**Background**

Many households want their hard floors and short carpets kept free of dust and hair without pushing a machine round. We need a robot vacuum cleaner: a battery-driven machine that sweeps, sucks up the dirt and treats the floor with ultraviolet light while it finds its own way. The owner plugs it in to charge, empties it and carries it from room to room.

**Goals**

- Pass under furniture that stands 100 mm off the floor. Length and width each at most 400 mm, mass at most 3.5 kg.
- Clean for 80 minutes on one charge at a mean draw of 23 W. Recharge within 4 hours.
- Travel at 0.2 m/s or more, and cross rug edges and door strips 6 mm high.
- Suction of 1 kPa at the floor opening.
- Hold at least 0.25 litre of dust.
- Sweep right up to the wall on at least one side.
- The dust container empties, and the main brush comes out, without tools.
- One hand carries it. The carrying point takes a 60 N jerk.
- It starts from keys on the machine or from an infrared remote control.

**Constraints**

- 60,000 machines a year.
- It charges from our plug-in adapter: 0.8 A constant current, barrel plug 5.5 x 2.1 mm.
- It must stop before a stair edge as it drives forward.
- It must sense a push of 5 N on its front, from straight ahead or obliquely, and then back off.
- The ultraviolet light must go out when the machine is picked up, whatever the controller does.
- With the dust container out, a 12 mm finger must not reach the fan's rotor.
- Indoor use, in dust and long hair.

---

**Energy first: twelve cells and where they lie**

Eighty minutes at 23 W take 30.7 Wh. The adapter limits the other end: 0.8 A for 4 hours is 3.2 Ah, and NiMH cells need about an eighth more than they give back. Twelve sub-C cells of 2.5 Ah at 14.4 V hold 36 Wh and fit between the two.

The pack is the heaviest piece, 700 g, so it lies low and near the axle. In one row it would be 12 x 23 = 276 mm long, but the wheel wells leave only 158 mm between them. Two rows of six make 139 x 87 x 24 mm, which fits.

Behind the axle, the pack would push the fan on top of it. About 42 mm of height is left there, and the fan's scroll is 60 mm high. So the pack lies in the middle with the dust bin above it. The bay's roof ends at 37.7 mm, the bin runs from 39.7 to 75, the deck lies at 82 and the lid at 90.

**One straight air path**

Air enters at the roller, climbs a sloping duct into the bin's chimney, passes a rubber flap and a felt filter, and leaves through the bin's rear wall into the fan. The fan's shaft is horizontal, so its inlet meets the bin directly. With an upright shaft, motor and scroll would stack to 37.8 + 2 + 15 + 2 = 57 mm, and only 54 mm lie between the chassis' floor and the finger recess under the handle.

The 48 mm impeller at 18,000 rpm has a tip speed of 45 m/s. The ideal pressure is 1.2 x 45² = 2.4 kPa, so 1 kPa needs about 40% of it. Ribs across shell and chassis keep the exhaust behind the wheels. A rib across the 19 mm inlet leaves two gaps under 9 mm.

**Wheels that keep their grip**

Fixed drive wheels would hang in the air whenever the castor or the rear roller stands on a door strip. Instead each wheel's gearbox is a swing arm, 65 mm from pivot to axle, which drops 13 degrees, or 14.6 mm. Its spring gives about 21 N at 35 mm from the pivot, so 21 x 35/65 = 11 N at the wheel.

At a 6 mm step the 30 mm castor wheel needs 1.33 times its load as push. With a full bin the machine weighs 30 N. At rest the drive wheels take at least 22 N of that, so the castor carries at most 8 N and needs 11 N. At a friction of 0.6 the tyres would grip with 13 N, but the pull acts 35 mm below the arms' pivots and unloads the wheels. Each keeps 21 x 35/(65 + 0.6 x 35) = 8.5 N, so both together pull with about 10 N. Castor and rear roller share the weight that they shed, and the castor stays near 13 x 145/252 = 7.5 N. The motors can give 2 x 0.3/0.035 = 17 N, so grip is the limit. From a standstill the castor's climb has no margin. At full speed the machine brings 0.5 x 3 x 0.25² = 0.09 J, and lifting 8 N by 6 mm takes 0.05 J.

The drive wheels need more grip still. Square on, both meet the step at once and nothing else pushes. At 0.6 they climb only 35 x (1 - cos 31°) = 5 mm from a standstill, and 6 mm asks for tan 34° = 0.68.

**Four drives**

- **Wheels:** 6,500 rpm through 94.5:1 gives 69 rpm, or 0.25 m/s on 70 mm tyres. The rated 0.1 N m takes 0.7 W from a 3 W motor. At the 0.3 N m peak the output teeth carry 0.3/0.0105 = 29 N, about 29 MPa in acetal that yields near 60.
- **Roller:** 9,000 rpm through 12.6:1 gives about 715 rpm. Its 0.03 N m takes 2.2 W of 4 W.
- **Side brush:** 4,250 rpm through 23:1 gives 185 rpm. Its 0.03 N m takes 0.6 W of 1 W.
- **Fan:** 0.006 N m at 18,000 rpm is 11 W of 15 W.

The wheel axles run in bronze bushes, so ABS will do for those cases. The brushes' output gears turn directly in their housings, which are therefore nylon.

There is one side brush, on the right. A second one's drive would stand in the roller's gearbox.

**A bumper in two halves, and a floor it can see**

The bumper covers about 143 degrees. It is split at 42 mm, the height of the body's seam, so that both halves leave their moulds. The lower half slides 5 mm on four posts. Two springs give 1.6 N together at rest and 2.5 N at the end, and two microswitches trip after about 2.5 mm, at the latest after 3.3. A rib on the nose then meets the chassis, so the slides don't carry the hit.

Four infrared sensors look down. The inner pair leads the castor wheel by 42 mm, which is 0.17 s at full speed.

**The handle as a ring round the lid**

A grip that stands up would cost height, so the handle is a flat ring that folds onto the deck. Pulled straight along the upright handle, the 60 N jerk puts 30 N on each pin. The ring bends with 30 N x 118 mm over about 500 mm³, or 7 MPa. The ears on the deck see about 5 MPa at their feet. ABS yields near 40. But the centre of mass lies near the axle, 68 mm behind the pins, so the machine hangs tail down and the handle's heels press on stops under the deck. The pull then passes about 54 mm from the pins, and each heel, 17 mm below them, takes 60 x 54/17/2 = 95 N. Each pin then holds about 100 N forward. Six screws pass the load to the chassis, 10 N each on average.

**How the pieces are made**

At 60,000 a year, moulds pay for nearly every plastic piece. They ask for 1 degree of draft on walls, 0.6 on ribs, and 3 where mould halves shut on each other. Shell and chassis have 2.4 mm walls. Bin and windows are polycarbonate, and the gears acetal.

The roller's core has four T-slots along its whole length, so it is sawn from an extruded profile. Pinions are hobbed brass, axles turned stainless steel, and gaskets die-cut foam. Motors, pack, switches, lamp, latch, bushes, pins and screws are bought.

**Wiring and the lamp's own cut-out**

The main board sits ahead of the bin. Leads from the rear run in the channels beside the bin well, outside the air path. Most kinds of plug differ in series or number of ways. The two brush motors share one kind, so these need a check at assembly. On a motor's socket the lamp would bypass its cut-out, so its inverter has a four-way plug of 1.5 mm pitch. That doesn't fit the motors' two-way sockets of 2 mm, and adds one more kind to stock. The lamp's supply runs through both wheel-drop switches in series, so one hanging wheel or a broken wire puts it out.

**Assembly and service**

Drives, fan, roller and lid are built aside. Wheel units, lamp and castor enter the chassis from below; sensors, bumper, drives, fan and board from above. The finished top then closes it with six screws from below. Roller, side brush and battery come last.

In use, a push unlatches the lid and the bin lifts out by its grip. Two finger clips free the nozzle plate, and the roller follows.

**Check against the brief**

- **Height, length, width:** met. 90.5 mm over the keys, 361 long, about 360 wide with the bristles.
- **Mass:** met, 2.9 kg.
- **Running time:** met with a new pack at 23 W, since 36/23 gives 94 minutes. With everything drawing its full 1.9 A it is 79 minutes, so the mean draw is to be tested.
- **Charging:** met, about 3.5 hours.
- **Speed:** met, 0.25 m/s.
- **6 mm steps:** not met yet at a slant or from a standstill, and otherwise to be tested. At a friction of 0.6 the drive wheels climb 5 mm, and the castor has no margin. The tyres must grip with clearly more than 0.68, or the wheels must grow and their springs get stronger. The nozzle's lip hangs 5 mm above the floor, and skids ahead of it must lift it over a narrow strip. The side brush's hub hangs at 5.8 mm and has no skids, so a strip or rug edge taken at a slant can catch it. Hub and screw must sit clear above 6 mm. How far has to be worked out, as the tufts then press less on the floor, and the brush's arms, which pass about 1 mm under the chassis, need a recess there.
- **Suction:** to be tested.
- **Dust:** met by volume, about 0.28 litre ahead of the filter. How far it fills before the flap is hindered is to be tested.
- **Wall:** met on the right, where the bristles pass the side by 7 mm. The left edge needs another pass.
- **No tools:** met for bin and roller. The side brush has one screw, and the battery door four.
- **Carrying:** to be tested. Ring and ears hold a straight pull with ease, but pins, heels and stops carry more as the machine hangs tail down.
- **Keys and remote:** met for the three keys. The remote needs a receiver that sees it, so one sits on the panel's board under the red window, which lets infrared pass. Its range is to be tested.
- **Adapter:** met by a 5.5 x 2.1 socket.
- **Stairs:** to be tested on dark floors and in sunlight. Nothing looks down at the rear, so reversing is blind, and the machine could fall on someone. So the controller backs up only over the stretch it has just driven forward, counted by the wheels' encoders, and by 30 mm at most, since wheels that spin at a door strip count ground they never covered; the allowance for slip is to be tested.
- **Bumper:** met from straight ahead, at about 2.5 N before friction. Oblique hits near its ends are to be tested.
- **Lamp:** met, as the inverter's plug fits no motor's socket. Lifted level, it goes out after about 12 mm. Lifted by the tail, the lamp itself has risen some 25 mm by then.
- **Finger:** met, with gaps under 9 mm.
- **Dust and hair in the bearings:** to be tested. A collar leaves a gap of 0.6 mm at each drive wheel, but nothing shields the castor's pin. If hair winds in there, it needs a collar too.

The model doesn't have the side brush's higher hub yet.

design.py (build123d, millimetres) builds the pieces and their assembly, and ends with product, the parts list, where each made piece names the folder of its shop programs. Part 1 of 4:

FILE: design.py
"""Robot vacuum cleaner, 360 x 90: +y is forward, +x the robot's right, the floor is z = 0."""
import math
from functools import cache
from itertools import accumulate

from build123d import *


SIDES = (1, -1)  # right, left

# Mouldings
WALL = 2.4  # shells and chassis
PLATE = 2  # lids, covers and gear cases
THIN = 1.8  # skirts and small walls
RIB = 1.4
DRAFT = 1  # degrees, walls
RIB_DRAFT = 0.6  # degrees, ribs and bosses
SHUT_OFF = 3  # degrees, edges where the halves of a mould meet
CORNER, SMALL_CORNER, ROOT = WALL / 2, THIN / 2, 0.5  # inside radii where walls meet, and at the foot of ribs and bosses
LAP, LAP_H, LAP_GAP = 1.1, 2, 0.15  # lip where two shells meet
BOSS, PILOT, CLEAR = 6.2, 2.35, 3.2  # for ST2.9 screws
SMALL_BOSS, SMALL_PILOT, SMALL_CLEAR = 5.2, 1.8, 2.5  # for ST2.2 screws
SCREW_HEAD, PILOT_DEPTH = 5.5, 9
PRESS, LAND = 0.08, 3  # interference of bushes, shafts and plugs in plastic, and the length that grips
PIN_PRESS = 0.02  # gear pins: a light press, and blind holes shut them in
HUB_PRESS, IMPELLER_PRESS = 0.04, 0.02  # on knurls, in brittle plastics
KNURL_OVER, KNURL_L, KNURL_HOLE = 0.12, 1.6, 0.04  # hinge pins: knurl and hole over the shank
SNAP, SNAP_PLAY = 0.6, 0.1  # wings of latch and battery socket, and the room round their bodies
MOTOR_SCREW, MOTOR_CLEAR, SUNK_HEAD, WASHER_T = 2.5, 2.8, 5.1, 0.8  # M2.5 screws and their countersinks, ISO 7093 washers

# Body
FLOOR, SPLIT, DECK, TOP = 10, 42, 82, 90  # underside, seam, deck, lid
SOLE, INSIDE, CEILING = FLOOR - PLATE, FLOOR + WALL, DECK - WALL
BODY_R, SHOULDER, SHELL_LEAN = 175, 26, 3.5
FOOT, CHASSIS_LEAN = 10, 2
NOSE_R, NOSE_EDGE, NOSE_ANGLE = 148.5, 62, 58  # the shell's wall behind the bumper, its lower edge, and where that ends
BOW_R, BOW_FOOT = 165, 5  # the chassis behind the bumper
CUT_Y, CUT_ANGLE = 133, 26  # the shells step in along this swept-back line
VENTS, VENT_X, VENT_PITCH, VENT_W = 7, 94, 7.8, 3.5
VENT_R, LAST_VENT_R, VENT_SILL = 157, 163, 54
GRIP_R, GRIP_Y, GRIP_Z = 141, -93, 68.4  # finger recess under the handle
LENS_ANGLE, LENS_Z, LENS_L, LENS_H, LENS_RISE = 80.5, 51, 26, 12, 2.5  # side lamps
SHELL_POSTS = [(100, -98), (150, 20), (31, 130)]  # and mirrored
POST_D, POST_BORE, POST_TOP = 11.2, 7.2, 62
CURTAIN_Y, CURTAIN_T = -61, 1.6  # ribs across shell and chassis that keep the exhaust behind the wheels, at the vents
ROCKER_ANGLE, ROCKER_L, ROCKER_W, ROCKER_TILT = -90, 13.5, 8.5, 11  # main switch, cut-out of a 15 x 10.5 rocker
ROCKER_PANEL, ROCKER_RIM, ROCKER_DEPTH, ROCKER_TABS, ROCKER_TAB_L = 1.2, 1.5, 10.5, (0, 5), 6
JACK_ANGLE, JACK_Z, JACK_NECK = -98, 37.5, 8  # 5.5 x 2.1 charging socket, M8 x 1 neck

# Bumper
TRAVEL = 5  # the switches trip after 2.5, at the latest after 3.3
SKIRT_Z, SKIRT_FOOT, SKIRT_IN, SEAM = 14, 8, 170, 0.6
BUMPER_Y, BUMPER_R, BUMPER_TOP, BUMPER_IN, BUMPER_SHOULDER = 4, 182, 87, 153, 27
BUMPER_CUT_Y = 145
SWELL_R, SWELL_Z, SWELL_SECTION, ARCH_R, ARCH_TOP = 158, 63.5, 23.3, 68, 80  # arched swell on the nose
BUMPER_BOSS_R, BUMPER_BOSS_ANGLES, BUMPER_BOSS_Z = 173, (28, 55), 60
TONGUE_X, TONGUE_W, TONGUE_Y, TONGUE_WEB = 50, 20, 90, 1.6  # two channels that slide on the chassis
TONGUE_LOW, TONGUE_RISE, TONGUE_TOP = 24, 116, 41  # their webs pass under the roller motor, and rise to the skirt
GUIDE_Y, GUIDE_D, GUIDE_PLAY, GUIDE_TOP = 148, 7, 0.15, 16.7  # post in a tongue's front slot
TAIL_Y, TAIL_D, TAIL_PLAY = 97, 5.6, 1.8  # post in its rear slot, whose play lets an oblique hit turn the bumper by 2 degrees
BUFFER_Y, BUFFER_Z, BUFFER_D, BUFFER_WIRE, BUFFER_L, BUFFER_FREE, BUFFER_COILS = 132, 38, 6.6, 0.4, 18, 26, 11  # return springs, 1.6 to 2.5 N the pair
PEG_D, PEG_L = 4.4, 3
BUMP_SWITCH, STRIKER_X, STRIKER_GAP = (72, 125.5, 18.5), 65.5, 11.3  # the gap runs from the switch's holes to its pad

# Handle
RING_OUT, RING_IN, RING_END, RING_GAP, EDGE = 145, 120, 51.5, 1.2, 1.2
HANDLE_Y, HANDLE_Z, HANDLE_PIN_X, HANDLE_PIN_L, HANDLE_SWING = 68, 85.1, 111.8, 16, 90
HANDLE_EAR_X, HANDLE_EAR_W, HANDLE_EAR_R, LUG, LUG_PLAY = 114.9, 5.4, 2.7, 1.6, 0.3  # an ear on the deck between two lugs in the handle
HANDLE_WAY_Y, HANDLE_STOP_Y, HEEL = 64.3, 64.1, (15, 19.5)  # openings in the deck; the heel ahead of the pin meets a stop under it
GUSSET_BLEND = 20  # radius where the stop's gusset runs out into its low rib over the wheel well
HANDLE_WALL, HANDLE_BRACES, BRACE_FROM = 2.8, 24, 72  # side walls, zigzag ribs, and the angle at which they start

# Lid
LID_W, LID_FRONT, LID_REAR, LID_R, LID_BEVEL, LID_EDGE = 185, 51.15, -87, 189, 14, 1.5
LID_LAND_R = 186.7  # the bevel ends in a land, where a feather edge would not fill
OVAL_L, OVAL_W, OVAL_Y, OVAL_DROP = 101, 36, 7, 1
PAD_L, PAD_W, PAD_Y, GROOVE, GROOVE_DEPTH = 67, 22, -48.5, 1.2, 0.8  # half-round push pad
DIMPLE_L, DIMPLE_W, DIMPLE_Y = 11, 5, -66
HINGE_Y, HINGE_Z, HINGE_R, HINGE_GAP_Y, LID_SWING = 43.5, 84.5, 2.9, 40.3, 118.4  # open, it leans on the panel's edge
EAR_X, EAR_W, EAR_FOOT, HINGE_PIN, HINGE_PIN_L = 86.4, 4, DECK - 0.4, 2, 8
LATCH_Y, LATCH_L, LATCH_W, LATCH_H, LATCH_FLOOR, LATCH_STROKE, STRIKE_D = -67, 9, 7, 14, -4.6, 2, 3
LID_PUSH = 1  # degrees of overtravel: 1.9 at the push-push latch, which trips after 1.5
SCENT, SCENT_D, SCENT_H = (40, -68.5), 13, 12

# Panel
PANEL_REAR = 52.6
OVERLAY_L, OVERLAY_W, OVERLAY_R, OVERLAY_Y, OVERLAY_T = 171, 40, 9, 87, 0.5
BUTTON_X, BUTTON_PITCH, BUTTON_D, BUTTON_RISE = -63.5, 21.5, 14, 0.5
KEY_H, KEY_TRAVEL, KEY_PLAY = 5, 0.25, 0.35  # 6 x 6 tactile switches, and the room over a button's flange
DISPLAY_X, DISPLAY_L, DISPLAY_W = 24, 23.5, 15
DISPLAY_BODY, DISPLAY_H = (25, 19), 8  # Kingbright DA56-11, under the overlay
LIGHTS, LIGHT_D = [(48, 100), (75, 100), (46, 83), (62, 83), (78, 83)], 3
SCOOP_Y, SCOOP_R, SCOOP_RUN = 230, 114, 7
DOME_Y, DOME_L, DOME_W, DOME_H, DOME_WALL, DOME_BASE = 134.6, 90, 19, 6, 1.5, 1.2  # red window
BASE_PLAY = 0.2  # round the window's base
RECEIVER = (7.5, 5.3, 4)  # the remote's infrared receiver, on the panel's board under the window
PANEL_SCREWS, PANEL_SCREW_SEAT = [(86, 59), (62, 120)], 0.6  # and mirrored
BUTTONS = [(BUTTON_X + k * BUTTON_PITCH, OVERLAY_Y) for k in range(3)]

# Boards
BOARD_T = 1.6
PANEL_BOARD, PANEL_BOARD_NOSE, PANEL_BOARD_Z = (-83, 83, 72, 106), (22, 140), 79.9
PANEL_BOARD_SCREWS = [(-75, 101), (-31, 101), (2, 77), (61.5, 101)]
MAIN_BOARD, MAIN_BOARD_Z = (-62, 62, 46, 122), 56
BOARD_POSTS, BOARD_BOSSES = (18, 116), (56, 52)  # and mirrored
STAIR_R, STAIR_ANGLES, STAIR_Z = 151, (9, 68.5, -9, -68.5), 21  # the inner pair looks down 42 ahead of the castor wheel
STAIR_L, STAIR_W, STAIR_TAIL, STAIR_HOLES, SHROUD_L, SHROUD_W, BAFFLE = 26, 13, (14, 12), 10, 13, 9.6, 1.2
PANEL_SOCKET, STAIR_SOCKET, STAIR_SOCKET_TURN = (0, 113), (0, -8.8), 180
ZH, PH, XH, VH = 1.5, 2, 2.5, 3.96  # pitch of the JST series
SOCKETS = {  # on the main board: x, y, turn, pitch, ways. Leads that must not change places differ in series or ways
    "battery": (-43, 52, 0, XH, 3), "switch": (-31.5, 52, 0, VH, 2), "charger": (-21.5, 52, 0, XH, 2), "panel": (3, 52, 0, PH, 9),
    "inverter": (30, 52, 0, ZH, 4), "fan": (42, 52, 0, XH, 4), "roller": (-40, 117, 0, PH, 2), "brush": (57, 93, 90, PH, 2),
    **{f"{side} {name}": (s * x, y, turn, pitch, ways) for s, side in zip(SIDES, ("right", "left")) for name, x, y, turn, pitch, ways in (
        ("wheel", 57, 66, 90, PH, 6), ("drop", 57, 78.2, 90, PH, 3), ("lamp", 57, 85.9, 90, ZH, 2),
        ("outer stair", 57, 103, 90, PH, 4), ("inner stair", 29, 117, 0, PH, 4), ("bump", 49, 117, 0, ZH, 3))},
}
CHANNEL_X, LOOM_Z, SIGNAL_WIRE, POWER_WIRE = 73.2, 71, 1.1, 1.6  # cables run beside the bin well and over the board

# Gearing, module 0.6, 20 degrees; each mesh is (wheel, pinion), from the output to the motor
MODULE, SHIFT, THINNING, PINION_ADDENDUM, PINION_BORE = 0.6, 0.4, 0.06, 0.85, 2
WHEEL_TRAIN = ((35, 10), (30, 10), (30, 10), (30, 10))  # 94.5 : 1
ROLLER_TRAIN = ((35, 10), (30, 10), (30, 25))  # 12.6 : 1
BRUSH_TRAIN = ((48, 10), (48, 10))  # 23 : 1
FACE, PINION_FACE, OUTPUT_FACE, MOTOR_PINION_FACE, MOTOR_PINION_Z = 3.5, 6, 5.5, 4.5, -4.3
LEVEL, END_PLAY, CASE_ROOM, CASE_WALL, WEB, GEAR_RIM = 4, 0.2, 1.5, 1.8, 1.8, 1.7
GEAR_PIN, GEAR_PIN_L, BRUSH_PIN_L, GEAR_BORE, GEAR_BOSS, HUB_D = 2, 16, 14, 2.12, 4.4, 7.6
CASE_R, BRUSH_CASE_R = 13.8, 17.3
WHEEL_CASE_SCREWS = [(19.5, 12), (19.5, -12), (43.5, 12), (43.5, -12)]
ROLLER_CASE_SCREWS = [(19.5, 12), (19.5, -12), (54.5, 0)]
BRUSH_CASE_SCREWS, BRUSH_CASE_FEET = [(8.7, 15.6), (26.1, -15.6)], [(8.7, -15.6), (26.1, 15.6)]

# Motors: can, length, boss, boss height, screw pitch, shaft, shaft length
MOTOR_370 = (24.4, 30.8, 6.4, 2, 17, 2.03, 9)  # 2 mm shaft, over its knurl
MOTOR_500 = (32, 19.5, 6.2, 1.9, 22, 2.03, 9)
MOTOR_385 = (27.7, 37.8, 10, 2, 16, 2.3, 12)
ENCODER_L, TAG_L = 5, 4

# Wheels
TRACK, WHEEL_D, WHEEL_W, RIM_D, TREADS, TREAD_W, TREAD_DEPTH = 250, 70, 18, 62, 20, 3.4, 1.8
AXLE_Z, WHEEL_GAP = WHEEL_D / 2, 3
ARM_X, ARM_L, DROP = TRACK / 2 - WHEEL_W / 2 - WHEEL_GAP, 65, 13  # gearbox face, pivot to axle, degrees
PIVOT, PIVOT_L, PIVOT_LUG = 3, 30, 7
AXLE_D, AXLE_FROM, AXLE_TO, AXLE_KNURL = 4.96, -26.8, 16, (-21, -13)  # runs in 5 x 9 x 5 bushes
SEAT_D, SEAT_STEP, SEAT_KNURL, SEAT_LAND = 4.6, (2, 2.5), (7, 15), 9  # the wheel's seat: its knurl passes through the bush
AXLE_CHAMFER, AXLE_TAPPED, AXLE_DRILLED = 0.3, 5, 7
BUSH, BUSH_OD, BUSH_L, BUSH_BOSS = 5, 9, 5, 12.4
SPRING_Y, SPRING_IN, SPRING_D, SPRING_WIRE, SPRING_FREE, SPRING_COILS = 30, 19.5, 11, 0.9, 50, 8  # 11 N on each wheel
STOP_Y, STOP_T, DROP_SWITCH_Y = -15.5, 1.8, -21
WHEEL_WELL, MOTOR_WELL, PIVOT_WELL = (79, 137, -38.5, 38.5), (100, 151.5, -64.5, -34), (79, 121, -72, -34)
WHEEL_ROOF, MOTOR_ROOF = 72.5, 56
LEAD_HOLES = [(143, -49.5, 8, 15), (84, -48, 6, 8)]  # in the roofs of the motor well and the pivot well
WHEEL_COVER_SCREWS = [(88, -80), (130, -73), (124, 46.5), (84, 42.5)]
CASTOR_Y, CASTOR_D, CASTOR_W, CASTOR_TRAIL, CASTOR_WELL, CASTOR_ROOF = 114, 30, 14, 7, 49, 35
STEM_D, STEM_TOP, CASTOR_PIN, CASTOR_PIN_L, REAR_ROLLER_Y = 8, 46.2, 3, 20, -145

# Microswitch 20 x 10 x 6.4, holes 9.5 apart (Omron SS class); it trips with its lever 8.8 +- 0.8 from the holes, and bottoms at 7.75
SWITCH_L, SWITCH_H, SWITCH_T, SWITCH_BELOW, SWITCH_PITCH, SWITCH_HOLE = 19.8, 10.2, 6.4, 2.9, 9.5, 2.35
LEVER_HINGE, LEVER_L, LEVER_T, LEVER_FREE, PLUNGER_X = (-8.6, 7.6), 16, 0.3, 12.5, -2.5
SWITCH_PAD, OVERTRAVEL = (7, 5, 4), 1.3  # firm foam, 40 kPa at a quarter, takes the stroke that is left once a lever has bottomed
SWITCH_TAGS, SWITCH_TAG_L = (-8, 0.8, 8), 6.4  # COM, NO, NC
SWITCH_PIN, STAKE_D, STAKE_H = 2.25, 3.8, 0.8  # moulded pins, and their heads once staked

# Roller and nozzle
ROLLER_Y, ROLLER_Z, ROLLER_D, CHAMBER_R, CHAMBER_X = 60, 19, 39, 20.5, 70  # the floor bends the bristles by 0.5
CORE_D, CORE_FROM, CORE_TO, CORE_BORE, CAP_D, PLUG_L = 19, -66, 60, 7, 24, 10
STRIPS, STRIP_W, STRIP_T, STRIP_R, TUFT_W, TUFTS = 4, 4, 2, 5.4, 2, 18
SQUARE, SQUARE_TO = 4, -80  # roller drive
IDLE_PIN, IDLE_PIN_L, IDLE_BUSH_OD, IDLE_BUSH_L, IDLE_X, ROLLER_SHIFT = 4, 20, 8, 4, 69, 7  # 4 x 8 x 4 bush
IDLE_HEAD, IDLE_HEAD_T, IDLE_SPACER = 6, 1, 6.6  # the bush is captive between the head of an ISO 2341 pin and the cap
ROLLER_BOX_X, ROLLER_BOX_ANGLE, ROLLER_BOX_FEET, SHELF_Z = -73.5, 30, [(-100, 62), (-100, 93)], 27
DUCT_X, DUCT_REAR, INLET = 30, 21, (-29, 29, 22, 33)
MOUTH, MOUTH_LIP, NOZZLE, NOZZLE_LIP = (-69, 63, 42.5, 77.5), 1.5, (-73, 73, 34.4, 88), 3
SKIDS, SKID_PITCH = 9, 14  # ramps ahead of the lip
TOE_X, TOE_Y, TOE_W, TOE_L, NOZZLE_SWING = 60, 27.5, 8, 2.5, 20  # the nozzle plate hooks in at the rear and swings up
CLIP_X, CLIP_Y, CLIP_T, CLIP_HOLD, CLIP_TOP = 68, (98, 104), 1.6, 0.7, 15.5  # two finger clips hold it at the front
SCRAPER_T, SCRAPER_H = 1, 7.7

# Side brush
BRUSH_AT, BRUSH_R, BRUSH_BOX_ANGLE, BRUSH_LIFT = (117, 81), 65, -58, 4  # the tips pass the robot's side by 7
BRUSH_ARMS, BRUSH_ARM_R, BRUSH_ARM_W, BRUSH_ARM_T, BRUSH_ARM_Z, BRUSH_RAKE = 3, 20, 5.2, 3.4, 7.5, 12  # soft arms, raked down from the hub's rim
BRUSH_HUB_D, BRUSH_HUB, BRUSH_SHAFT, BRUSH_SQUARE, BRUSH_SEAT = 12.6, (5.8, 13), 7, 4.6, 9
TUFT_D, TUFT_DEPTH, BRUSH_TURN = 2, 8, -90

# Battery: 12 sub-C cells of 23 x 43 in two rows
BAY, BAY_ROOF, PACK = (-70.3, 70.3, -70, 18.6), 35.3, (139, 87, 24)
DOOR_SCREWS = [(44, 23.2), (50, -74.6)]  # and mirrored
CONTACT_AT, CONTACT_L, CONTACT_W = (-45, -65.4), 14, 6
PACK_KEY_X, PACK_KEY_W, PACK_KEY_L = -61, 6, 3  # a tab behind the pack keeps a reversed one out of the bay

# Bin, 0.3 litre
WELL, WELL_WALL, WELL_FRONT_TOP, HATCH = (-66.6, 66.6, -57.5, 36.7), 3, 72, (-67.5, 67.5, -58, 42)
BIN, BIN_Z, BIN_TOP, BIN_RIM, BIN_LEAD = (-63.5, 63.5, -55, 37), 39.7, 75, 1.2, 1.2
CHIMNEY_TOP, CHIMNEY_CHEEKS = 56, 72.3  # the chimney opens to the rear, over its wall and between its cheeks
FLAP_Y, FLAP_ROOT, FLAP_LAP, FLAP_T, FLAP_SWING = 20.2, 5, 2, 0.5, 60  # the flap hangs before it from the cover
BIN_KEY_X, BIN_KEY_Y, BIN_KEY_TOP = 50.7, (-28, -18), 51  # two fins enter the bin's floor; a reversed bin stands 11 high on them
FILTER_Y, FILTER_T, FILTER_BAR, MEDIUM_T, MEDIUM_OVER = -42, 3, 4.5, 1.5, 0.4  # the felt stands proud of its frame and wipes the bin
HOOK_Y, HOOK_W, HOOK_L, HOOK_T, BARB_W = -9, 18, 11, 1.6, 9.6  # in the middle of the bin
CATCH_X, CATCH_T, CATCH_HOLD, CATCH_RAMP, CATCH_BEND = 65.3, 1.4, 0.6, 45, 3.2  # four spring arms click under the deck, and let go at about 15 N
CATCH_ROOT, CATCH_NOSE = (13, 19), (32, 37)  # ahead of and behind the grip
GASKET_T, PAD_T = 3, 2  # soft foam, free; it is squeezed by a third, at about 7 kPa

# Fan
FAN_Y, FAN_Z, VOLUTE_H = -93, 51.5, 15
VOLUTE_LEFT, VOLUTE_TOP, VOLUTE_BOTTOM = 25.4, 26, 34  # the scroll widens from 1 at its tongue to 10 at the outlet
OUTLET_L, OUTLET_FROM, PIPE_IN, PIPE_OUT, PIPE_END = 37, 14, 19, 25, -56.55
IMPELLER_D, EYE_D, BLADES, BLADE_T, BLADE_H, BLADE_WRAP, BLADE_R, DISC_T, DISC_Z = 48, 24, 7, 1.2, 8.4, 52, 36, 1.4, 4.8
EYE_LIP, EYE_GAP, EYE_DIP = 1.1, 0.4, 2.2  # a collar of the housing dips into the impeller's eye
FAN_SCREWS, FAN_FEET, FAN_FOOT_Z = [(-20, 21), (23.5, 19.5), (23.5, -27.5), (-27, -10)], (22, -98.5), 36
FAN_FLAT = 0.6  # on the plate's crown, where the finger recess dips toward it
CUSHION_T, CUSHION_W, CUSHION_TOP, CUSHION_GRIP = 3, 8, 8, 0.3  # rubber cushion round the motor

# UV lamp
UV_Y, UV_L, UV_D, UV_CAP, UV_ROOF = -114, 120, 8, 16, 24
GUARD_SCREWS = [(68.5, UV_Y), (20, REAR_ROLLER_Y)]  # and mirrored
INVERTER_AT, INVERTER_L, INVERTER_W, INVERTER_HOLES = (48, -138, 21), 40, 16, 16


def sin(angle):
    return math.sin(math.radians(angle))


def cos(angle):
    return math.cos(math.radians(angle))


def tan(angle):
    return math.tan(math.radians(angle))


def polar(r, angle):
    """The point at r, the angle being taken from straight ahead toward the right."""
    return r * sin(angle), r * cos(angle)


def mirrored(points):
    return [(s * x, y) for x, y in points for s in SIDES]


def shafts(train):
    """Places of a gearbox's shafts along its line, from the output to the motor."""
    return [0, *accumulate(MODULE * (wheel + pinion) / 2 for wheel, pinion in train)]


def case_depth(train):
    return LEVEL * (len(train) - 1) + FACE + PINION_FACE + CASE_ROOM


def gear_seats(train):
    """Place and level of each cluster gear, from the motor on."""
    return [(x, -LEVEL * (k + 1)) for k, x in enumerate(shafts(train)[-2:0:-1])]


def pin_seats(train, length):
    """Place and upper end of each gear pin: the pins reach as far into the case as into the cover."""
    seats = gear_seats(train)
    step = (case_depth(train) + PLATE - 2.4 - length) / max(len(seats) - 1, 1)
    return [(x, -1.2 - k * step) for k, (x, _) in enumerate(seats)]


# Frames of the units: z runs along the shafts, from the gears toward the motor
ARM = {s: Plane((s * ARM_X, 0, AXLE_Z), x_dir=(0, -1, 0), z_dir=(s, 0, 0)).location for s in SIDES}
ROLLER_BOX = Plane((ROLLER_BOX_X, ROLLER_Y, ROLLER_Z), x_dir=(0, cos(ROLLER_BOX_ANGLE), sin(ROLLER_BOX_ANGLE)), z_dir=(1, 0, 0)).location
BRUSH_BOX_Z = INSIDE + BRUSH_LIFT + PLATE + case_depth(BRUSH_TRAIN)
BRUSH_BOX = Plane((*BRUSH_AT, BRUSH_BOX_Z), x_dir=(*polar(1, BRUSH_BOX_ANGLE), 0), z_dir=(0, 0, 1)).location
BRUSH_FEET = [tuple((BRUSH_BOX * Pos(x, y)).position)[:2] for x, y in BRUSH_CASE_FEET]
FAN = Plane((0, FAN_Y, FAN_Z), x_dir=(-1, 0, 0), z_dir=(0, 1, 0)).location
PIPE_FACE = Pos(0, 0, PIPE_END - FAN_Y) * Rot(-DRAFT, 0, 0)  # in the fan's frame; it leans as the bin's wall does
STAIRS = [Location((*polar(STAIR_R, a), 0), (0, 0, -a)) for a in STAIR_ANGLES]
LENSES = [Plane((*polar(BODY_R, s * LENS_ANGLE), LENS_Z), x_dir=(*polar(1, s * LENS_ANGLE - 90), 0), z_dir=(*polar(1, s * LENS_ANGLE), 0)).location for s in SIDES]
ARM_BACK = ARM_X - case_depth(WHEEL_TRAIN) - PLATE  # outer face of the wheel gearbox's cover
BUMPER_BOSSES = [(s * x, y + BUMPER_Y) for x, y in (polar(BUMPER_BOSS_R, a) for a in BUMPER_BOSS_ANGLES) for s in SIDES]
STRIKER_Y = BUMP_SWITCH[1] + STRIKER_GAP + SWITCH_PAD[2]
GUIDES = mirrored([(TONGUE_X, GUIDE_Y), (TONGUE_X, TAIL_Y)])


def on_rim(angle, z):
    """A frame on the chassis' side wall, z pointing out and y up."""
    x, y = polar(1, angle)
    r = BODY_R - (SPLIT - z) * tan(CHASSIS_LEAN)
    return Plane((r * x, r * y, z), x_dir=(-y, x, 0), z_dir=(x * cos(CHASSIS_LEAN), y * cos(CHASSIS_LEAN), -sin(CHASSIS_LEAN))).location


ROCKER, JACK = on_rim(ROCKER_ANGLE, SPLIT - ROCKER_W / 2), on_rim(JACK_ANGLE, JACK_Z)


# ---------------------------------------------------------------- features
def rect(x0, x1, y0, y1, r=0, grow=0):
    with BuildSketch() as outline:
        with Locations(((x0 + x1) / 2, (y0 + y1) / 2)):
            Rectangle(abs(x1 - x0) + 2 * grow, abs(y1 - y0) + 2 * grow)
        if r:
            fillet(outline.vertices(), r + grow)
    return outline.sketch


def shape(points, rounds=None):
    """A polygon; rounds gives the radius at some of its corners, by their number."""
    with BuildSketch() as outline:
        with BuildLine():
            Polyline(*points, close=True)
        make_face()
        for k, r in (rounds or {}).items():
            fillet(outline.vertices().sort_by_distance((*points[k], 0))[0], r)
    return outline.sketch


def slot(x0, x1, r):
    with BuildSketch() as outline:
        with Locations(((x0 + x1) / 2, 0)):
            SlotCenterToCenter(x1 - x0, 2 * r)
    return outline.sketch


def pad(outline, z0, z1, draft=RIB_DRAFT):
    """The outline drawn from z0 to z1; it narrows on the way."""
    with BuildPart() as feature:
        extrude([f if f.normal_at().Z > 0 else -f for f in outline.faces()], abs(z1 - z0), dir=(0, 0, 1), taper=draft)
    return (feature.part if z1 > z0 else feature.part.mirror(Plane.XY)).moved(Pos(0, 0, z0))


def block(x0, x1, y0, y1, z0, z1, r=0, draft=RIB_DRAFT, grow=0):
    return pad(rect(x0, x1, y0, y1, r, grow), z0, z1, draft)


def post(x, y, d, z0, z1, draft=RIB_DRAFT):
    """A round boss or cored hole, d across at z0."""
    return Solid.make_cone(d / 2, d / 2 - abs(z1 - z0) * tan(draft), abs(z1 - z0), Plane((x, y, z0), z_dir=(0, 0, z1 - z0)))


def bore(x, y, d, z0, z1):
    return Solid.make_cylinder(d / 2, abs(z1 - z0), Plane((x, y, min(z0, z1))))


def seat(x, y, d, mouth, floor, land=LAND):
    """A cored hole that is d across over its last stretch, and opens toward its mouth."""
    step = floor + math.copysign(land, mouth - floor)
    with BuildPart() as hole:
        add([bore(x, y, d, step, floor), post(x, y, d + 2 * abs(mouth - step) * tan(RIB_DRAFT), mouth, step)])
    return hole.part


def rod(start, end, d):
    way = Vector(end) - Vector(start)
    return Solid.make_cylinder(d / 2, way.length, Plane(start, z_dir=way))


def turned(points, rounds=None, y=0):
    """A profile of (r, z), revolved about the upright through (0, y)."""
    with BuildPart() as feature:
        revolve(Plane.XZ * shape(points, rounds), Axis.Z)
    return feature.part.rotate(Axis.Z, -90).moved(Pos(0, y))


def across(points, x0, x1, rounds=None):
    """A profile of (y, z), drawn from x0 to x1."""
    with BuildPart() as feature:
        extrude(Plane.YZ.offset(x0) * shape(points, rounds), x1 - x0, dir=(1, 0, 0))
    return feature.part


def corners(part, inside=True):
    """The sharp inside corners of a part, or its sharp outside edges."""
    beside, sharp = {}, ShapeList()
    for face in part.faces():
        for edge in face.edges():
            beside.setdefault(edge, []).append(face.normal_at(edge @ 0.5))
    for edge, (first, *others) in beside.items():
        turn = others[0].dot(first.cross(edge % 0.5)) if others else 0
        if (turn if inside else -turn) > sin(20):
            sharp.append(edge)
    return sharp


def level(edges, z):
    """Those of the edges that lie at the height z."""
    return ShapeList(edge for edge in edges if all(abs((edge @ t).Z - z) < 0.001 for t in (0, 0.5, 1)))


def ridges(part, foot):
    """The sharp outside edges of a part, but for those round the level that it stands on."""
    return [edge for edge in corners(part, False) if not level([edge], foot)]


def rounded(feature, z, r):
    """The feature with the rim of its end at z rounded."""
    with BuildPart() as blunt:
        add(feature)
        fillet(level(blunt.edges(), z), r)
    return blunt.part


def cup(blocks, foot, outside=CORNER, inside=CORNER):
    """Blocks that stand on the level foot, joined, with all other edges and corners rounded."""
    with BuildPart() as joined:
        add(blocks)
        if hollows := corners(joined.part):
            fillet(hollows, inside)
        fillet(ridges(joined.part, foot), outside)
    return joined.part


def blended(part, features, r=ROOT):
    """The part with the features on it, and a fillet in each corner that they make."""
    before = [edge.center() for edge in corners(part)]
    with BuildPart() as whole:
        add([part, *features])
        fillet([edge for edge in corners(whole.part) if edge.center() not in before], r)
    return whole.part


def pin_hole(s, x0, x1, y, z, d):
    """A hole across the robot, on the side s."""
    return rod((s * x0, y, z), (s * x1, y, z), d)


def countersinks(points):
    """Holes for countersunk screws in a cover under the chassis."""
    sink = turned([(0, SOLE), (SCREW_HEAD / 2, SOLE), (CLEAR / 2, SOLE + (SCREW_HEAD - CLEAR) / 2), (CLEAR / 2, FLOOR), (0, FLOOR)])
    return [sink.moved(Pos(x, y)) for x, y in points]


def swept_back(apex, reach=220):
    """All that lies behind two lines which run out and back from (0, apex)."""
    tip = apex - reach * tan(CUT_ANGLE)
    return shape([(0, apex), (-reach, tip), (-reach, -reach), (reach, -reach), (reach, tip)])


def nose_sector(shift):
    """The sector between the handle's ends, widened by shift on both sides."""
    apex, (x, y) = -shift / sin(RING_END), polar(260, RING_END)
    return shape([(0, apex), (x, apex + y), (-x, apex + y)])


def teeth(count, pinion=False):
    """Involute teeth. A wheel has a tooth on +x, a pinion a gap on -x, so that a train in line meshes."""
    shift, pitch = SHIFT if pinion else -SHIFT, MODULE * count / 2
    base, root = pitch * cos(20), pitch + MODULE * (shift - 1.25)
    tip = pitch + MODULE * (shift + (PINION_ADDENDUM if pinion else 1))
    involute = lambda r: math.sqrt((r / base) ** 2 - 1) - math.acos(base / r)
    half = lambda r: math.degrees((MODULE * (math.pi / 2 + 2 * shift * tan(20)) - THINNING) / 2 / pitch + involute(pitch) - involute(max(r, base)))
    start, first = max(base, root), 180 + 180 / count if pinion else 0
    flank = (start, (start + tip) / 2, tip)
    with BuildSketch() as outline:
        with BuildLine():
            for k in range(count):
                at = lambda r, side, step=0: (r * cos(a := first + 360 * (k + step) / count + side * half(r)), r * sin(a))
                for side in SIDES:
                    ThreePointArc(*[at(r, side) for r in flank])
                    if start > root:
                        Line(at(root, side), at(start, side))
                Line(at(tip, -1), at(tip, 1))
                Line(at(root, 1), at(root, -1, 1))
        make_face()
    return outline.sketch


# ---------------------------------------------------------------- top shell
@cache
def shell_body(inset):
    """The top shell as a solid, or with inset the room inside it."""
    low, top = SPLIT - inset, DECK - inset
    side = lambda z: (BODY_R - inset - (z - SPLIT) * tan(SHELL_LEAN), z)
    with BuildPart() as plan:
        add(pad(swept_back(CUT_Y - inset / cos(CUT_ANGLE)), FLOOR, TOP, DRAFT))
        add(post(0, 0, 2 * (NOSE_R - inset + (DECK - FLOOR) * tan(DRAFT)), FLOOR, TOP, DRAFT))
    with BuildPart() as recess:
        floor = GRIP_Z - inset
        wall = lambda z: (GRIP_R + inset - 3 + 3.5 * (z - floor) / (DECK + 2 - floor), z)
        brim, blend = ([wall(top), (RING_OUT + WALL, top)], {2: CORNER}) if inset else ([], {})
        add(turned([(0, floor), wall(floor), *brim, wall(DECK + 2), (0, DECK + 2)], {1: 5 + inset, **blend}))
        slope = [(GRIP_Y - 4 + inset / 2, DECK - 1.5 - inset), (GRIP_Y - 12.6 + inset / 2, floor)]
        add(across([(GRIP_Y + 8, DECK + 3 - inset), *slope, (-BODY_R, floor), (-BODY_R, TOP), (GRIP_Y + 8, TOP)], -BODY_R, BODY_R, {1: 9 - inset, 2: CORNER + inset}), mode=Mode.INTERSECT)
    with BuildPart() as body:
        add(turned([(0, low), side(low), side(top), (0, top)], {2: SHOULDER - inset}).rotate(Axis.Z, 180))
        add(plan.part, mode=Mode.INTERSECT)
        add(recess.part, mode=Mode.SUBTRACT)
    return body.part


def shell_room():
    """The room in the top shell, with the corners of the nose rounded."""
    with BuildPart() as room:
        add(shell_body(WALL))
        fillet([edge for edge in ridges(room.part, SPLIT - WALL) if edge.center().Y > 0], CORNER)
    return room.part


def nose_opening():
    """Behind the bumper the shell's wall stops short of the chassis. Its ends are cut square, and lean as a shut-off does."""
    x, y = polar(BODY_R - 15, NOSE_ANGLE)
    return pad(shape([(0, 0), (x, y), (x, BODY_R), (-x, BODY_R), (-x, y)]), SPLIT - 1, NOSE_EDGE, SHUT_OFF)


def shell_rebate():
    with BuildPart() as rebate:
        add(bore(0, 0, 2 * (BODY_R - WALL + LAP + LAP_GAP), SPLIT, SPLIT + LAP_H + LAP_GAP))
        add(pad(swept_back(CUT_Y - 2 * WALL), SPLIT - 1, NOSE_EDGE, 0), mode=Mode.INTERSECT)
    return rebate.part


def vent_slots():
    slots = []
    for k in range(VENTS):
        x = VENT_X + k * VENT_PITCH
        y = -math.sqrt((VENT_R if k < VENTS - 1 else LAST_VENT_R) ** 2 - x * x)
        slots += [block(s * x - VENT_W / 2, s * x + VENT_W / 2, y - 45, y, DECK + 1, VENT_SILL, 1.5, grow=0.1) for s in SIDES]
    return slots


def lens_core(s):
    """The opening for a side lens, drawn straight out to the side."""
    x, y = polar(BODY_R - WALL, LENS_ANGLE)
    with BuildPart() as hole:
        with BuildSketch(Plane((s * (x - 5), y, LENS_Z), x_dir=(0, 1, 0), z_dir=(s, 0, 0))):
            Ellipse(LENS_L / 2 + 0.2, LENS_H / 2 + 0.05)
        extrude(amount=45)
    return hole.part


def panel_board_outline(grow=0):
    x0, x1, y0, y1 = (v + g * grow for v, g in zip(PANEL_BOARD, (-1, 1, -1, 1)))
    x, y = (v + grow for v in PANEL_BOARD_NOSE)
    return shape([(x0, y0), (x1, y0), (x1, y1), (x, y1), (x, y), (-x, y), (-x, y1), (x0, y1)], dict.fromkeys(range(8), 2))


def panel_screw_seats():
    return [post(x, y, 4.8, CEILING, CEILING + PANEL_SCREW_SEAT) for x, y in mirrored(PANEL_SCREWS)]


def ear(s, x, width, y, z, r, length):
    """Stands on the deck and carries the pin of lid or handle. Its sides lean as a shut-off does."""
    low, high = EAR_FOOT, z + r
    with BuildPart() as lug:
        add(across([(y - length, low), (y + r, low), (y + r, high), (y - 4, high)], -BODY_R, BODY_R, {1: 2.5, 2: 2.5}))
        add(block(s * x, s * (x + width), y - 2 * length, y + length, low, TOP, draft=SHUT_OFF), mode=Mode.INTERSECT)
        add(pin_hole(s, x - 1, x + width + 1, y, z, HINGE_PIN + 0.2), mode=Mode.SUBTRACT)
    return lug.part


def make_top_shell():
    half, stop, foot = LID_W / 2, HANDLE_EAR_X - LUG_PLAY - LUG / 2, HANDLE_Z - HEEL[1] - 0.6
    bosses = lambda places: [post(x, y, BOSS + 0.4, DECK, POST_TOP) for x, y in mirrored(places)]
    with BuildPart() as webs:
        gusset = [(10, CEILING), (10, CEILING - 3.5), (42, CEILING - 3.5), (60, foot), (HANDLE_STOP_Y - 1, foot), (HANDLE_STOP_Y - 1, CEILING)]
        add(across(gusset, -BODY_R, BODY_R, {2: GUSSET_BLEND}))
        add([block(s * stop - LUG / 2, s * stop + LUG / 2, 12, HANDLE_Y, CEILING, foot) for s in SIDES], mode=Mode.INTERSECT)  # gussets of the handle's stops
        curtain = ((PIVOT_WELL[0] - PLATE, MOTOR_ROOF + WALL + 0.4), (MOTOR_WELL[1] + WALL + 0.6, SPLIT + LAP_H + 0.3))
        add([block(s * x, s * BODY_R, CURTAIN_Y, CURTAIN_Y + CURTAIN_T, CEILING, z) for s in SIDES for x, z in curtain])
        add(bosses(SHELL_POSTS[1:]))
        add(shell_body(WALL / 2), mode=Mode.INTERSECT)
    with BuildPart() as ribs:
        add([block(s * 72, s * (72 + RIB), -75, 36, CEILING, CEILING - 3.5) for s in SIDES])  # beside the hatch
        add(block(-half, half, 66, 66 + RIB, CEILING, CEILING - 3))
        add([block(s * 106, s * (106 + RIB), -96, -44, CEILING, CEILING - 4) for s in SIDES])
        add(bosses(SHELL_POSTS[:1]))  # on the slope of the finger recess
        stops = ((half, RING_OUT, CEILING - 6), (stop - 3, stop + 3, foot))  # the wall that carries the handle's stop, and the stop itself
        add([block(s * x0, s * x1, HANDLE_STOP_Y - RIB - 0.2, HANDLE_STOP_Y, CEILING, z) for s in SIDES for x0, x1, z in stops])
        add(shell_body(WALL / 2), mode=Mode.INTERSECT)
    with BuildPart() as handle_ways:
        add(bore(0, 0, 2 * RING_OUT + 0.8, CEILING - 1, DECK))
        add([block(s * (half + 1.3), s * RING_OUT, HANDLE_WAY_Y, RING_OUT, CEILING - 1, DECK, draft=0) for s in SIDES], mode=Mode.INTERSECT)
        add(pad(nose_sector(-RING_GAP / 2), CEILING - 2, TOP, 0), mode=Mode.SUBTRACT)
    with BuildPart() as shell:
        add([blended(shell_body(0) - shell_room(), [webs.part]), ribs.part])
        add([nose_opening(), shell_rebate()], mode=Mode.SUBTRACT)
        add(vent_slots() + [lens_core(s) for s in SIDES], mode=Mode.SUBTRACT)
        with BuildSketch(Plane.XY.offset(DECK)):  # openings under lid and panel
            add(rect(*HATCH, 3))
            add(rect(-half - 0.6, half + 0.6, HINGE_GAP_Y, PANEL_REAR + 0.6))
            add([rect(s * (half - THIN - 0.2), s * (half + 0.6), HINGE_GAP_Y - 3, HINGE_Y) for s in SIDES])
            add(panel_board_outline(1))
            with Locations((0, LATCH_Y)):
                Rectangle(LATCH_L + 2 * SNAP_PLAY, LATCH_W + 2 * SNAP_PLAY)
            with Locations(SCENT):
                Circle(SCENT_D / 2 + 0.1)
            with Locations(*mirrored(PANEL_SCREWS)):
                Circle(SMALL_CLEAR / 2)
        extrude(amount=-WALL, mode=Mode.SUBTRACT)
        add(handle_ways.part, mode=Mode.SUBTRACT)
        add(panel_screw_seats(), mode=Mode.SUBTRACT)
        for s in SIDES:
            add([ear(s, EAR_X, EAR_W, HINGE_Y, HINGE_Z, HINGE_R, 14), ear(s, HANDLE_EAR_X, HANDLE_EAR_W, HANDLE_Y, HANDLE_Z, HANDLE_EAR_R, 11)])
        add([post(x, y, PILOT, POST_TOP, CEILING - (6 if y < GRIP_Y else 1)) for x, y in mirrored(SHELL_POSTS)], mode=Mode.SUBTRACT)  # shorter under the finger recess
    return shell.part


def oval(a, b, z0, z1):
    """An ellipse drawn from z0 up to z1, with draft."""
    lean = (z1 - z0) * tan(DRAFT)
    with BuildPart() as feature:
        for z, less in ((z0, 0), (z1, lean)):
            with BuildSketch(Plane.XY.offset(z)):
                Ellipse(a - less, b - less)
        loft()
    return feature.part


def make_side_lens():
    """z points out of the shell; the lamp's LED sits in the middle pocket."""
    back, crown = -WALL - 2.5, 9
    with BuildPart() as flange:
        add(oval(LENS_L / 2 + 1.6, LENS_H / 2 + 0.8, back, -1))
        add(shell_body(WALL).moved(LENSES[0].inverse()), mode=Mode.INTERSECT)
    with BuildPart() as lens:
        with BuildSketch(Plane.XZ):
            with BuildLine():
                ends = [(s * (LENS_L / 2 + 8), LENS_RISE - crown) for s in SIDES]
                ThreePointArc(ends[0], (0, LENS_RISE), ends[1])
                Line(*ends)
            make_face()
        revolve(axis=Axis((0, 0, LENS_RISE - crown), (1, 0, 0)))
        add(oval(LENS_L / 2 - 0.05, LENS_H / 2 - 0.05, back + 1, LENS_RISE + 1), mode=Mode.INTERSECT)
        add(flange.part)
        add([seat(0, 0, 5.06, back, 0.9), *[post(s * 6.6, 0, 5.2, back, -0.8) for s in SIDES]], mode=Mode.SUBTRACT)
    return lens.part


# ---------------------------------------------------------------- bumper
def bumper_body(inset):
    side = lambda z: (BUMPER_R - inset - (z - SPLIT) * tan(DRAFT), z)
    return turned([(0, SPLIT - inset), side(SPLIT - inset), side(BUMPER_TOP - inset), (0, BUMPER_TOP - inset)], {2: BUMPER_SHOULDER - inset}, BUMPER_Y)


def bumper_rebate():
    return bore(0, BUMPER_Y, 2 * (BUMPER_R - WALL + LAP + LAP_GAP), SPLIT, SPLIT + LAP_H + LAP_GAP)


def bumper_ends():
    return pad(swept_back(BUMPER_CUT_Y), TOP, SKIRT_Z - 1, SHUT_OFF)


def make_bumper():
    with BuildPart() as swell:
        with Locations((0, BUMPER_Y, SWELL_Z)):
            Torus(SWELL_R, SWELL_SECTION, rotation=(0, 0, -90))
        add(rod((0, RING_IN, ARCH_TOP - ARCH_R), (0, 2 * RING_IN, ARCH_TOP - ARCH_R), 2 * ARCH_R), mode=Mode.INTERSECT)
    with BuildPart() as bosses:
        add([post(x, y, SMALL_BOSS + 0.4, DECK, BUMPER_BOSS_Z) for x, y in BUMPER_BOSSES])
        add(bumper_body(WALL / 2), mode=Mode.INTERSECT)
    with BuildPart() as bumper:
        add([bumper_body(0), swell.part])
        add(bumper_body(WALL), mode=Mode.SUBTRACT)
        add(bore(0, BUMPER_Y, 2 * BUMPER_IN, SPLIT, TOP), mode=Mode.SUBTRACT)
        add(bumper_rebate(), mode=Mode.SUBTRACT)
        add(bumper_ends(), mode=Mode.SUBTRACT)
        add(bosses.part)
        add([post(x, y, SMALL_PILOT, BUMPER_BOSS_Z, BUMPER_BOSS_Z + 10) for x, y in BUMPER_BOSSES], mode=Mode.SUBTRACT)
    return bumper.part


def skirt_body(inset):
    side = lambda z: (BUMPER_R - inset - (SPLIT - z) * tan(CHASSIS_LEAN), z)
    rim = [side(SPLIT + 2 * LAP_H)] if inset else [side(SPLIT - SEAM), (BUMPER_R - SEAM, SPLIT)]
    return turned([(0, SKIRT_Z + inset), side(SKIRT_Z + inset), *rim, (0, rim[-1][1])], {1: SKIRT_FOOT - inset}, BUMPER_Y)


def skirt_counterbores():
    return [post(x, y, 5.7, SKIRT_Z, BUMPER_BOSS_Z - PLATE) for x, y in BUMPER_BOSSES]


def peg_room(x, y, way):
    """The open room under the peg of a spring seat; its three free sides lean as a shut-off does."""
    lean, half = (BUFFER_Z - SOLE) * tan(SHUT_OFF), PEG_D / 2 + 0.3
    with BuildPart() as room:
        add(block(x - half, x + half, y - way * WALL, y + way * (PEG_L + 0.5), SOLE, BUFFER_Z, draft=SHUT_OFF, grow=lean))
        add(block(x - TONGUE_W, x + TONGUE_W, y - way * 0.5, y + way * BUFFER_L, SOLE, BUFFER_Z), mode=Mode.INTERSECT)
    return room.part


def spring_seat(x, y, way, width, foot):
    """A wall at y that faces ahead (way 1) or back (way -1), with a peg for the bumper's spring."""
    lean = (BUFFER_Z - foot) * tan(RIB_DRAFT)
    with BuildPart() as wall:
        add(block(x - width / 2, x + width / 2, y + way * lean, y - way * WALL, foot, BUFFER_Z + BUFFER_D / 2 + 0.5))
        add(peg_room(x, y, way), mode=Mode.SUBTRACT)
        add(rod((x, y - way, BUFFER_Z), (x, y + way * PEG_L, BUFFER_Z), PEG_D))
    return wall.part


def tongue():
    """The right one of two channels; each slides under two washers, and the spring's fixed seat stands in its window."""
    floor, x0, x1, nose = SKIRT_Z + WALL, TONGUE_X - TONGUE_W / 2, TONGUE_X + TONGUE_W / 2, BUMPER_R + BUMPER_Y
    with BuildPart() as webs:
        add([block(x, x + TONGUE_WEB, TONGUE_Y, nose, floor, TONGUE_TOP) for x in (x0, x1 - TONGUE_WEB)])
        add(across([(TONGUE_Y - 1, TONGUE_LOW), (TONGUE_RISE, TONGUE_LOW), (BUFFER_Y - 1, SPLIT), (TONGUE_Y - 1, SPLIT)], x0 - 1, x1 + 1, {1: 8}), mode=Mode.SUBTRACT)
        add(skirt_body(WALL / 2), mode=Mode.INTERSECT)
    with BuildPart() as channel:
        with BuildSketch(Plane.XY.offset(SKIRT_Z)):
            add([rect(x0, x1, TONGUE_Y, nose), rect(x1 - 1, STRIKER_X + SWITCH_PAD[0] / 2 + 0.5, STRIKER_Y, STRIKER_Y + WALL)])
            with Locations((0, BUMPER_Y)):
                Circle(SKIRT_IN + 2, mode=Mode.INTERSECT)
            with Locations((TONGUE_X, GUIDE_Y + TRAVEL / 2 + GUIDE_PLAY)):
                SlotOverall(GUIDE_D + TRAVEL + 2 * GUIDE_PLAY, GUIDE_D + 2 * GUIDE_PLAY, rotation=90, mode=Mode.SUBTRACT)
            with Locations((TONGUE_X, TAIL_Y + TRAVEL / 2 + GUIDE_PLAY)):
                RectangleRounded(TAIL_D + 2 * TAIL_PLAY, TAIL_D + TRAVEL + 1.3, TAIL_D / 2, mode=Mode.SUBTRACT)
            add(rect(x0 + 3.5, x1 - 3.5, BUFFER_Y - BUFFER_L - WALL - 1, BUFFER_Y + 0.5, 1), mode=Mode.SUBTRACT)
        extrude(amount=WALL)
        add([webs.part, spring_seat(TONGUE_X, BUFFER_Y, -1, TONGUE_W - TONGUE_WEB, floor)])
        add(block(x1 - 1, STRIKER_X + SWITCH_PAD[0] / 2 + 0.5, STRIKER_Y, STRIKER_Y + WALL, floor, BUMP_SWITCH[2] + SWITCH_T + 0.5))  # carries the switch's pad
    return channel.part


def make_bumper_skirt():
    floor, right = SKIRT_Z + WALL, tongue()
    with BuildPart() as stop:  # meets the chassis' bow at the height of the seam, so that the tongues don't carry a hit
        add(block(-RIB / 2 - 0.2, RIB / 2 + 0.2, BOW_R + TRAVEL - (SPLIT - floor) * tan(RIB_DRAFT), BUMPER_R + BUMPER_Y, floor, SPLIT))
        add(skirt_body(WALL * 0.75), mode=Mode.INTERSECT)
    with BuildPart() as skirt:
        add([skirt_body(0), bore(0, BUMPER_Y, 2 * (BUMPER_R - WALL + LAP), SPLIT, SPLIT + LAP_H)])
        add([skirt_body(WALL), bore(0, BUMPER_Y, 2 * SKIRT_IN, SKIRT_Z, floor)], mode=Mode.SUBTRACT)
        add(bumper_ends(), mode=Mode.SUBTRACT)
        add([post(x, y, 8.7, SKIRT_Z, BUMPER_BOSS_Z) for x, y in BUMPER_BOSSES])
        add(skirt_counterbores() + [bore(x, y, SMALL_CLEAR, SPLIT, BUMPER_BOSS_Z) for x, y in BUMPER_BOSSES], mode=Mode.SUBTRACT)
        add([stop.part, right, right.mirror(Plane.YZ)])
    return skirt.part


def make_switch_pad():
    with BuildPart() as cushion:
        with BuildSketch():
            RectangleRounded(*SWITCH_PAD[:2], 0.5)
        extrude(amount=SWITCH_PAD[2])
    return cushion.part


# ---------------------------------------------------------------- handle, lid and panel
def handle_body(inset):
    low, top, lean = DECK - inset, TOP - inset * PLATE / HANDLE_WALL, (TOP - DECK) * tan(2 * DRAFT)
    with BuildPart() as body:
        profile = [(RING_IN + inset, low), (RING_OUT - inset, low), (RING_OUT - inset - lean, top), (RING_IN + inset + lean, top)]
        add(turned(profile, dict.fromkeys((2, 3), PLATE / 2 if inset else EDGE)).rotate(Axis.Z, 180))
        add(pad(nose_sector(RING_GAP / 2 + inset + lean), TOP, DECK - 2 * PLATE, 2 * DRAFT), mode=Mode.SUBTRACT)
    return body.part

def make_handle():
    middle, under, step = (RING_IN + RING_OUT) / 2, TOP - PLATE / 2, (360 - 2 * BRACE_FROM) / HANDLE_BRACES
    inner, outer = HANDLE_EAR_X - LUG_PLAY, HANDLE_EAR_X + HANDLE_EAR_W + LUG_PLAY
    with BuildPart() as ribs:
        add(turned([(middle - 0.55, DECK), (middle + 0.55, DECK), (middle + 0.65, under), (middle - 0.65, under)]).rotate(Axis.Z, 180))
        add(block(-BODY_R, BODY_R, HANDLE_Y - 14.5, BODY_R, DECK, TOP, draft=0), mode=Mode.SUBTRACT)
        knees = [Vector(polar(middle + (-1) ** k * (RING_OUT - RING_IN - HANDLE_WALL) / 2, BRACE_FROM + k * step)) for k in range(HANDLE_BRACES + 1)]
        add([block(0, (b - a).length, -0.55, 0.55, under, DECK + 1).moved(Plane(a, x_dir=b - a, z_dir=(0, 0, 1)).location) for a, b in zip(knees, knees[1:])])
        lugs = [block(s * x0, s * x1, y, RING_OUT, under, DECK) for s in SIDES for x0, x1, y in ((inner - LUG, inner, HANDLE_Y - 25), (outer, outer + LUG, HANDLE_Y - 17))]
        add(blended(block(-BODY_R, BODY_R, 0, BODY_R, TOP - PLATE + 0.02, TOP, draft=0), lugs))  # their roots run out in the roof
        add(handle_body(HANDLE_WALL / 2), mode=Mode.INTERSECT)
    with BuildPart() as handle:
        add(handle_body(0))
        add(handle_body(HANDLE_WALL), mode=Mode.SUBTRACT)
        add(ribs.part)
        for s in SIDES:  # heels and pin holes
            add(block(s * (inner - LUG + 0.1), s * (inner - 0.1), *[HANDLE_Y + y for y in HEEL], DECK, HANDLE_Z - HANDLE_Y + HANDLE_STOP_Y - 0.1))
            add(pin_hole(s, HANDLE_PIN_X, RING_OUT, HANDLE_Y, HANDLE_Z, HINGE_PIN + KNURL_HOLE), mode=Mode.SUBTRACT)
    return handle.part


def lid_body(inset):
    """The lid as a solid, or with inset the room under it. The rear edge ends in a land, and the front leans as a shut-off does."""
    centre, half = LID_REAR + LID_R, LID_W / 2 - inset
    with BuildPart() as body:
        with BuildSketch(Plane.YZ):
            with BuildLine():
                edge, crest = (centre + LID_R - inset * 1.3, DECK), (centre + LID_R - LID_BEVEL, TOP - inset * PLATE / THIN)
                RadiusArc(edge, crest, -(17 - inset))
                Polyline(crest, (centre, crest[1]), (centre, DECK), edge)
            make_face()
        revolve(axis=Axis((0, centre, 0), (0, 0, 1)))
        add(block(-half, half, LID_REAR - 5, PANEL_REAR, DECK, TOP + 1, draft=DRAFT), mode=Mode.INTERSECT)
        if inset:
            fillet([edge for edge in ridges(body.part, DECK) if edge.center().Y < LID_FRONT], SMALL_CORNER)
        else:
            add(post(0, centre, 2 * LID_LAND_R, DECK, TOP, DRAFT), mode=Mode.INTERSECT)
        split(bisect_by=Plane((0, LID_FRONT, TOP), z_dir=(0, cos(SHUT_OFF), sin(SHUT_OFF))), keep=Keep.BOTTOM)
    return body.part


def lid_relief():
    """The wedge that the lid closes when it is pushed down, with room for the paint."""
    return across([(HINGE_Y, DECK), (-BODY_R, DECK + (HINGE_Y + BODY_R) * tan(LID_PUSH) + 0.05), (-BODY_R, DECK - 1), (HINGE_Y, DECK - 1)], -LID_W, LID_W)


def make_lid():
    half, under = LID_W / 2, TOP - PLATE
    lugs = [block(s * (EAR_X - 0.3 - PLATE), s * (EAR_X - 0.3), -30, HINGE_Y + 2.4, under, DECK + 0.2) for s in SIDES]  # inside the ears
    with BuildPart() as skin:
        add(lid_body(0))
        fillet(skin.faces().sort_by(Axis.Z)[-1].edges().sort_by(Axis.Y)[-1], LID_EDGE)
        add(lid_body(THIN), mode=Mode.SUBTRACT)
    with BuildPart() as lid:
        add(blended(skin.part, lugs))
        with BuildSketch(Plane.XY.offset(TOP)):
            with Locations((0, OVAL_Y)):
                Ellipse(OVAL_L / 2, OVAL_W / 2)
        extrude(amount=-PLATE, mode=Mode.SUBTRACT)
        with BuildSketch(Plane.XY.offset(TOP)):  # outline of the push pad
            for inset, mode in ((0, Mode.ADD), (GROOVE, Mode.SUBTRACT)):
                with BuildSketch(mode=mode):
                    with Locations((0, PAD_Y - 4)):
                        Ellipse(PAD_L / 2 - inset, PAD_W - 4 - inset)
                    add(rect(-PAD_L, PAD_L, PAD_Y - inset, 0), mode=Mode.SUBTRACT)
            with Locations((0, DIMPLE_Y)):
                SlotOverall(DIMPLE_L, DIMPLE_W)
        extrude(amount=-GROOVE_DEPTH, mode=Mode.SUBTRACT)
        for s in SIDES:
            add(block(s * 70, s * 71.1, -60, 38, under, under - 3))  # rib
            add(pin_hole(s, EAR_X - 3, half, HINGE_Y, HINGE_Z, HINGE_PIN + KNURL_HOLE), mode=Mode.SUBTRACT)
        add(lid_relief(), mode=Mode.SUBTRACT)
        add([block(-71, 71, y, y + 1.1, under, under - 2) for y in (-42, 33)])  # ribs
        add(bore(0, LATCH_Y, STRIKE_D + 2.6, under - 2.6, under))  # takes the latch's strike
        add(bore(0, LATCH_Y, STRIKE_D + 0.06, under - 2.6, under), mode=Mode.SUBTRACT)
    return lid.part


def make_lid_window():
    with BuildPart() as window:
        with BuildSketch():
            Ellipse(OVAL_L / 2 - 0.1, OVAL_W / 2 - 0.1)
        extrude(amount=PLATE - OVAL_DROP)
        with BuildSketch():  # flange under the lid
            Ellipse(OVAL_L / 2 + 3, OVAL_W / 2 + 3)
        extrude(amount=-1.2)
    return window.part


def panel_body(inset):
    """The panel as a solid, or with inset the room under it. That is open to the rear, so its sides lean as a shut-off does."""
    low, top, half = DECK - inset, TOP - inset * PLATE / THIN, LID_W / 2 - inset
    run = SCOOP_RUN / (TOP - DECK - DOME_BASE)
    scoop = lambda z: (SCOOP_R + inset * math.hypot(1, run) - (TOP - z) * run, z)
    with BuildPart() as body:
        add(turned([(0, low), (RING_OUT - inset, low), (RING_OUT - inset - (top - low) * tan(2 * DRAFT), top), (0, top)], None if inset else {2: EDGE}))
        add(pad(nose_sector(-RING_GAP / 2 - inset), low, TOP + 1, 2 * DRAFT), mode=Mode.INTERSECT)
        add(block(-BODY_R, BODY_R, 0, HANDLE_Y, low, TOP, draft=0), mode=Mode.SUBTRACT)
        add(block(-half, half, PANEL_REAR - 2 * inset, OVERLAY_Y, low, top, draft=SHUT_OFF if inset else DRAFT, grow=inset * tan(SHUT_OFF)))
        add(turned([(0, low - 1), scoop(low - 1), scoop(TOP + 1), (0, TOP + 1)], y=SCOOP_Y).rotate(Axis((0, SCOOP_Y, 0), (0, 0, 1)), 180), mode=Mode.SUBTRACT)
    return body.part


def panel_room():
    return rounded(panel_body(THIN), TOP - PLATE, SMALL_CORNER)


def dome_base(grow):
    """The red window's base, or with grow the notch for it in the panel, which leans as a shut-off does."""
    disc = lambda y, r: post(0, y, 2 * r, DECK, DECK + DOME_BASE, SHUT_OFF) if grow else bore(0, y, 2 * r, DECK, DECK + DOME_BASE)
    with BuildPart() as base:
        add(disc(0, RING_OUT + 5 * grow))
        add(disc(SCOOP_Y, SCOOP_R - SCOOP_RUN + 1.2 + grow), mode=Mode.INTERSECT)
    return base.part


def make_panel():
    under = TOP - PLATE
    bosses = [(x, y, DECK) for x, y in mirrored(PANEL_SCREWS)] + [(x, y, PANEL_BOARD_Z + BOARD_T) for x, y in PANEL_BOARD_SCREWS]
    with BuildPart() as panel:
        add(blended(panel_body(0) - panel_room(), [post(x, y, SMALL_BOSS, under, z) for x, y, z in bosses]))
        add(dome_base(BASE_PLAY), mode=Mode.SUBTRACT)
        with BuildSketch(Plane.XY.offset(TOP)):
            with Locations((0, OVERLAY_Y)):
                RectangleRounded(OVERLAY_L + 0.4, OVERLAY_W + 0.4, OVERLAY_R + 0.2)
        extrude(amount=-OVERLAY_T, mode=Mode.SUBTRACT)
        extrude(Plane.XY.offset(under) * panel_openings(0, [size + 0.6 for size in DISPLAY_BODY]), PLATE, mode=Mode.SUBTRACT)
        add([post(x, y, SMALL_PILOT, z, under - 0.3) for x, y, z in bosses], mode=Mode.SUBTRACT)
        add(block(1 - LID_W / 2, LID_W / 2 - 1, PANEL_REAR + 1.4, PANEL_REAR + 2.5, under + 0.5, DECK))  # carries the edge that stops the lid
    return panel.part


def panel_openings(grow, display):
    with BuildSketch() as openings:
        with Locations(*BUTTONS):
            Circle(BUTTON_D / 2 + 0.25 + grow)
        with Locations((DISPLAY_X, OVERLAY_Y)):
            RectangleRounded(*display, 0.6)
        with Locations(*LIGHTS):
            Circle(LIGHT_D / 2 + grow)
    return openings.sketch


def make_overlay():
    with BuildPart() as overlay:
        with BuildSketch():
            with Locations((0, OVERLAY_Y)):
                RectangleRounded(OVERLAY_L, OVERLAY_W, OVERLAY_R)
            add(panel_openings(0.1, (DISPLAY_L, DISPLAY_W)), mode=Mode.SUBTRACT)
        extrude(amount=OVERLAY_T)
    return overlay.part


def make_button():
    """z = 0 is the panel's underside. The stem rests on the key, and the flange keeps the button in."""
    r, top, skin, stem = BUTTON_D / 2, PLATE + BUTTON_RISE, 1.2, TOP - PLATE - PANEL_BOARD_Z - BOARD_T - KEY_H
    with BuildPart() as button:
        with BuildSketch(Plane.XZ):
            add(shape([(0, top), (r, top), (r, -KEY_PLAY), (r + 1.2, -KEY_PLAY), (r + 1.2, -KEY_PLAY - 1), (r - skin, -KEY_PLAY - 1), (r - skin, top - skin), (1.2, top - skin), (1.2, -stem), (0, -stem)], {1: 0.6}))
        revolve(axis=Axis.Z)
    return button.part
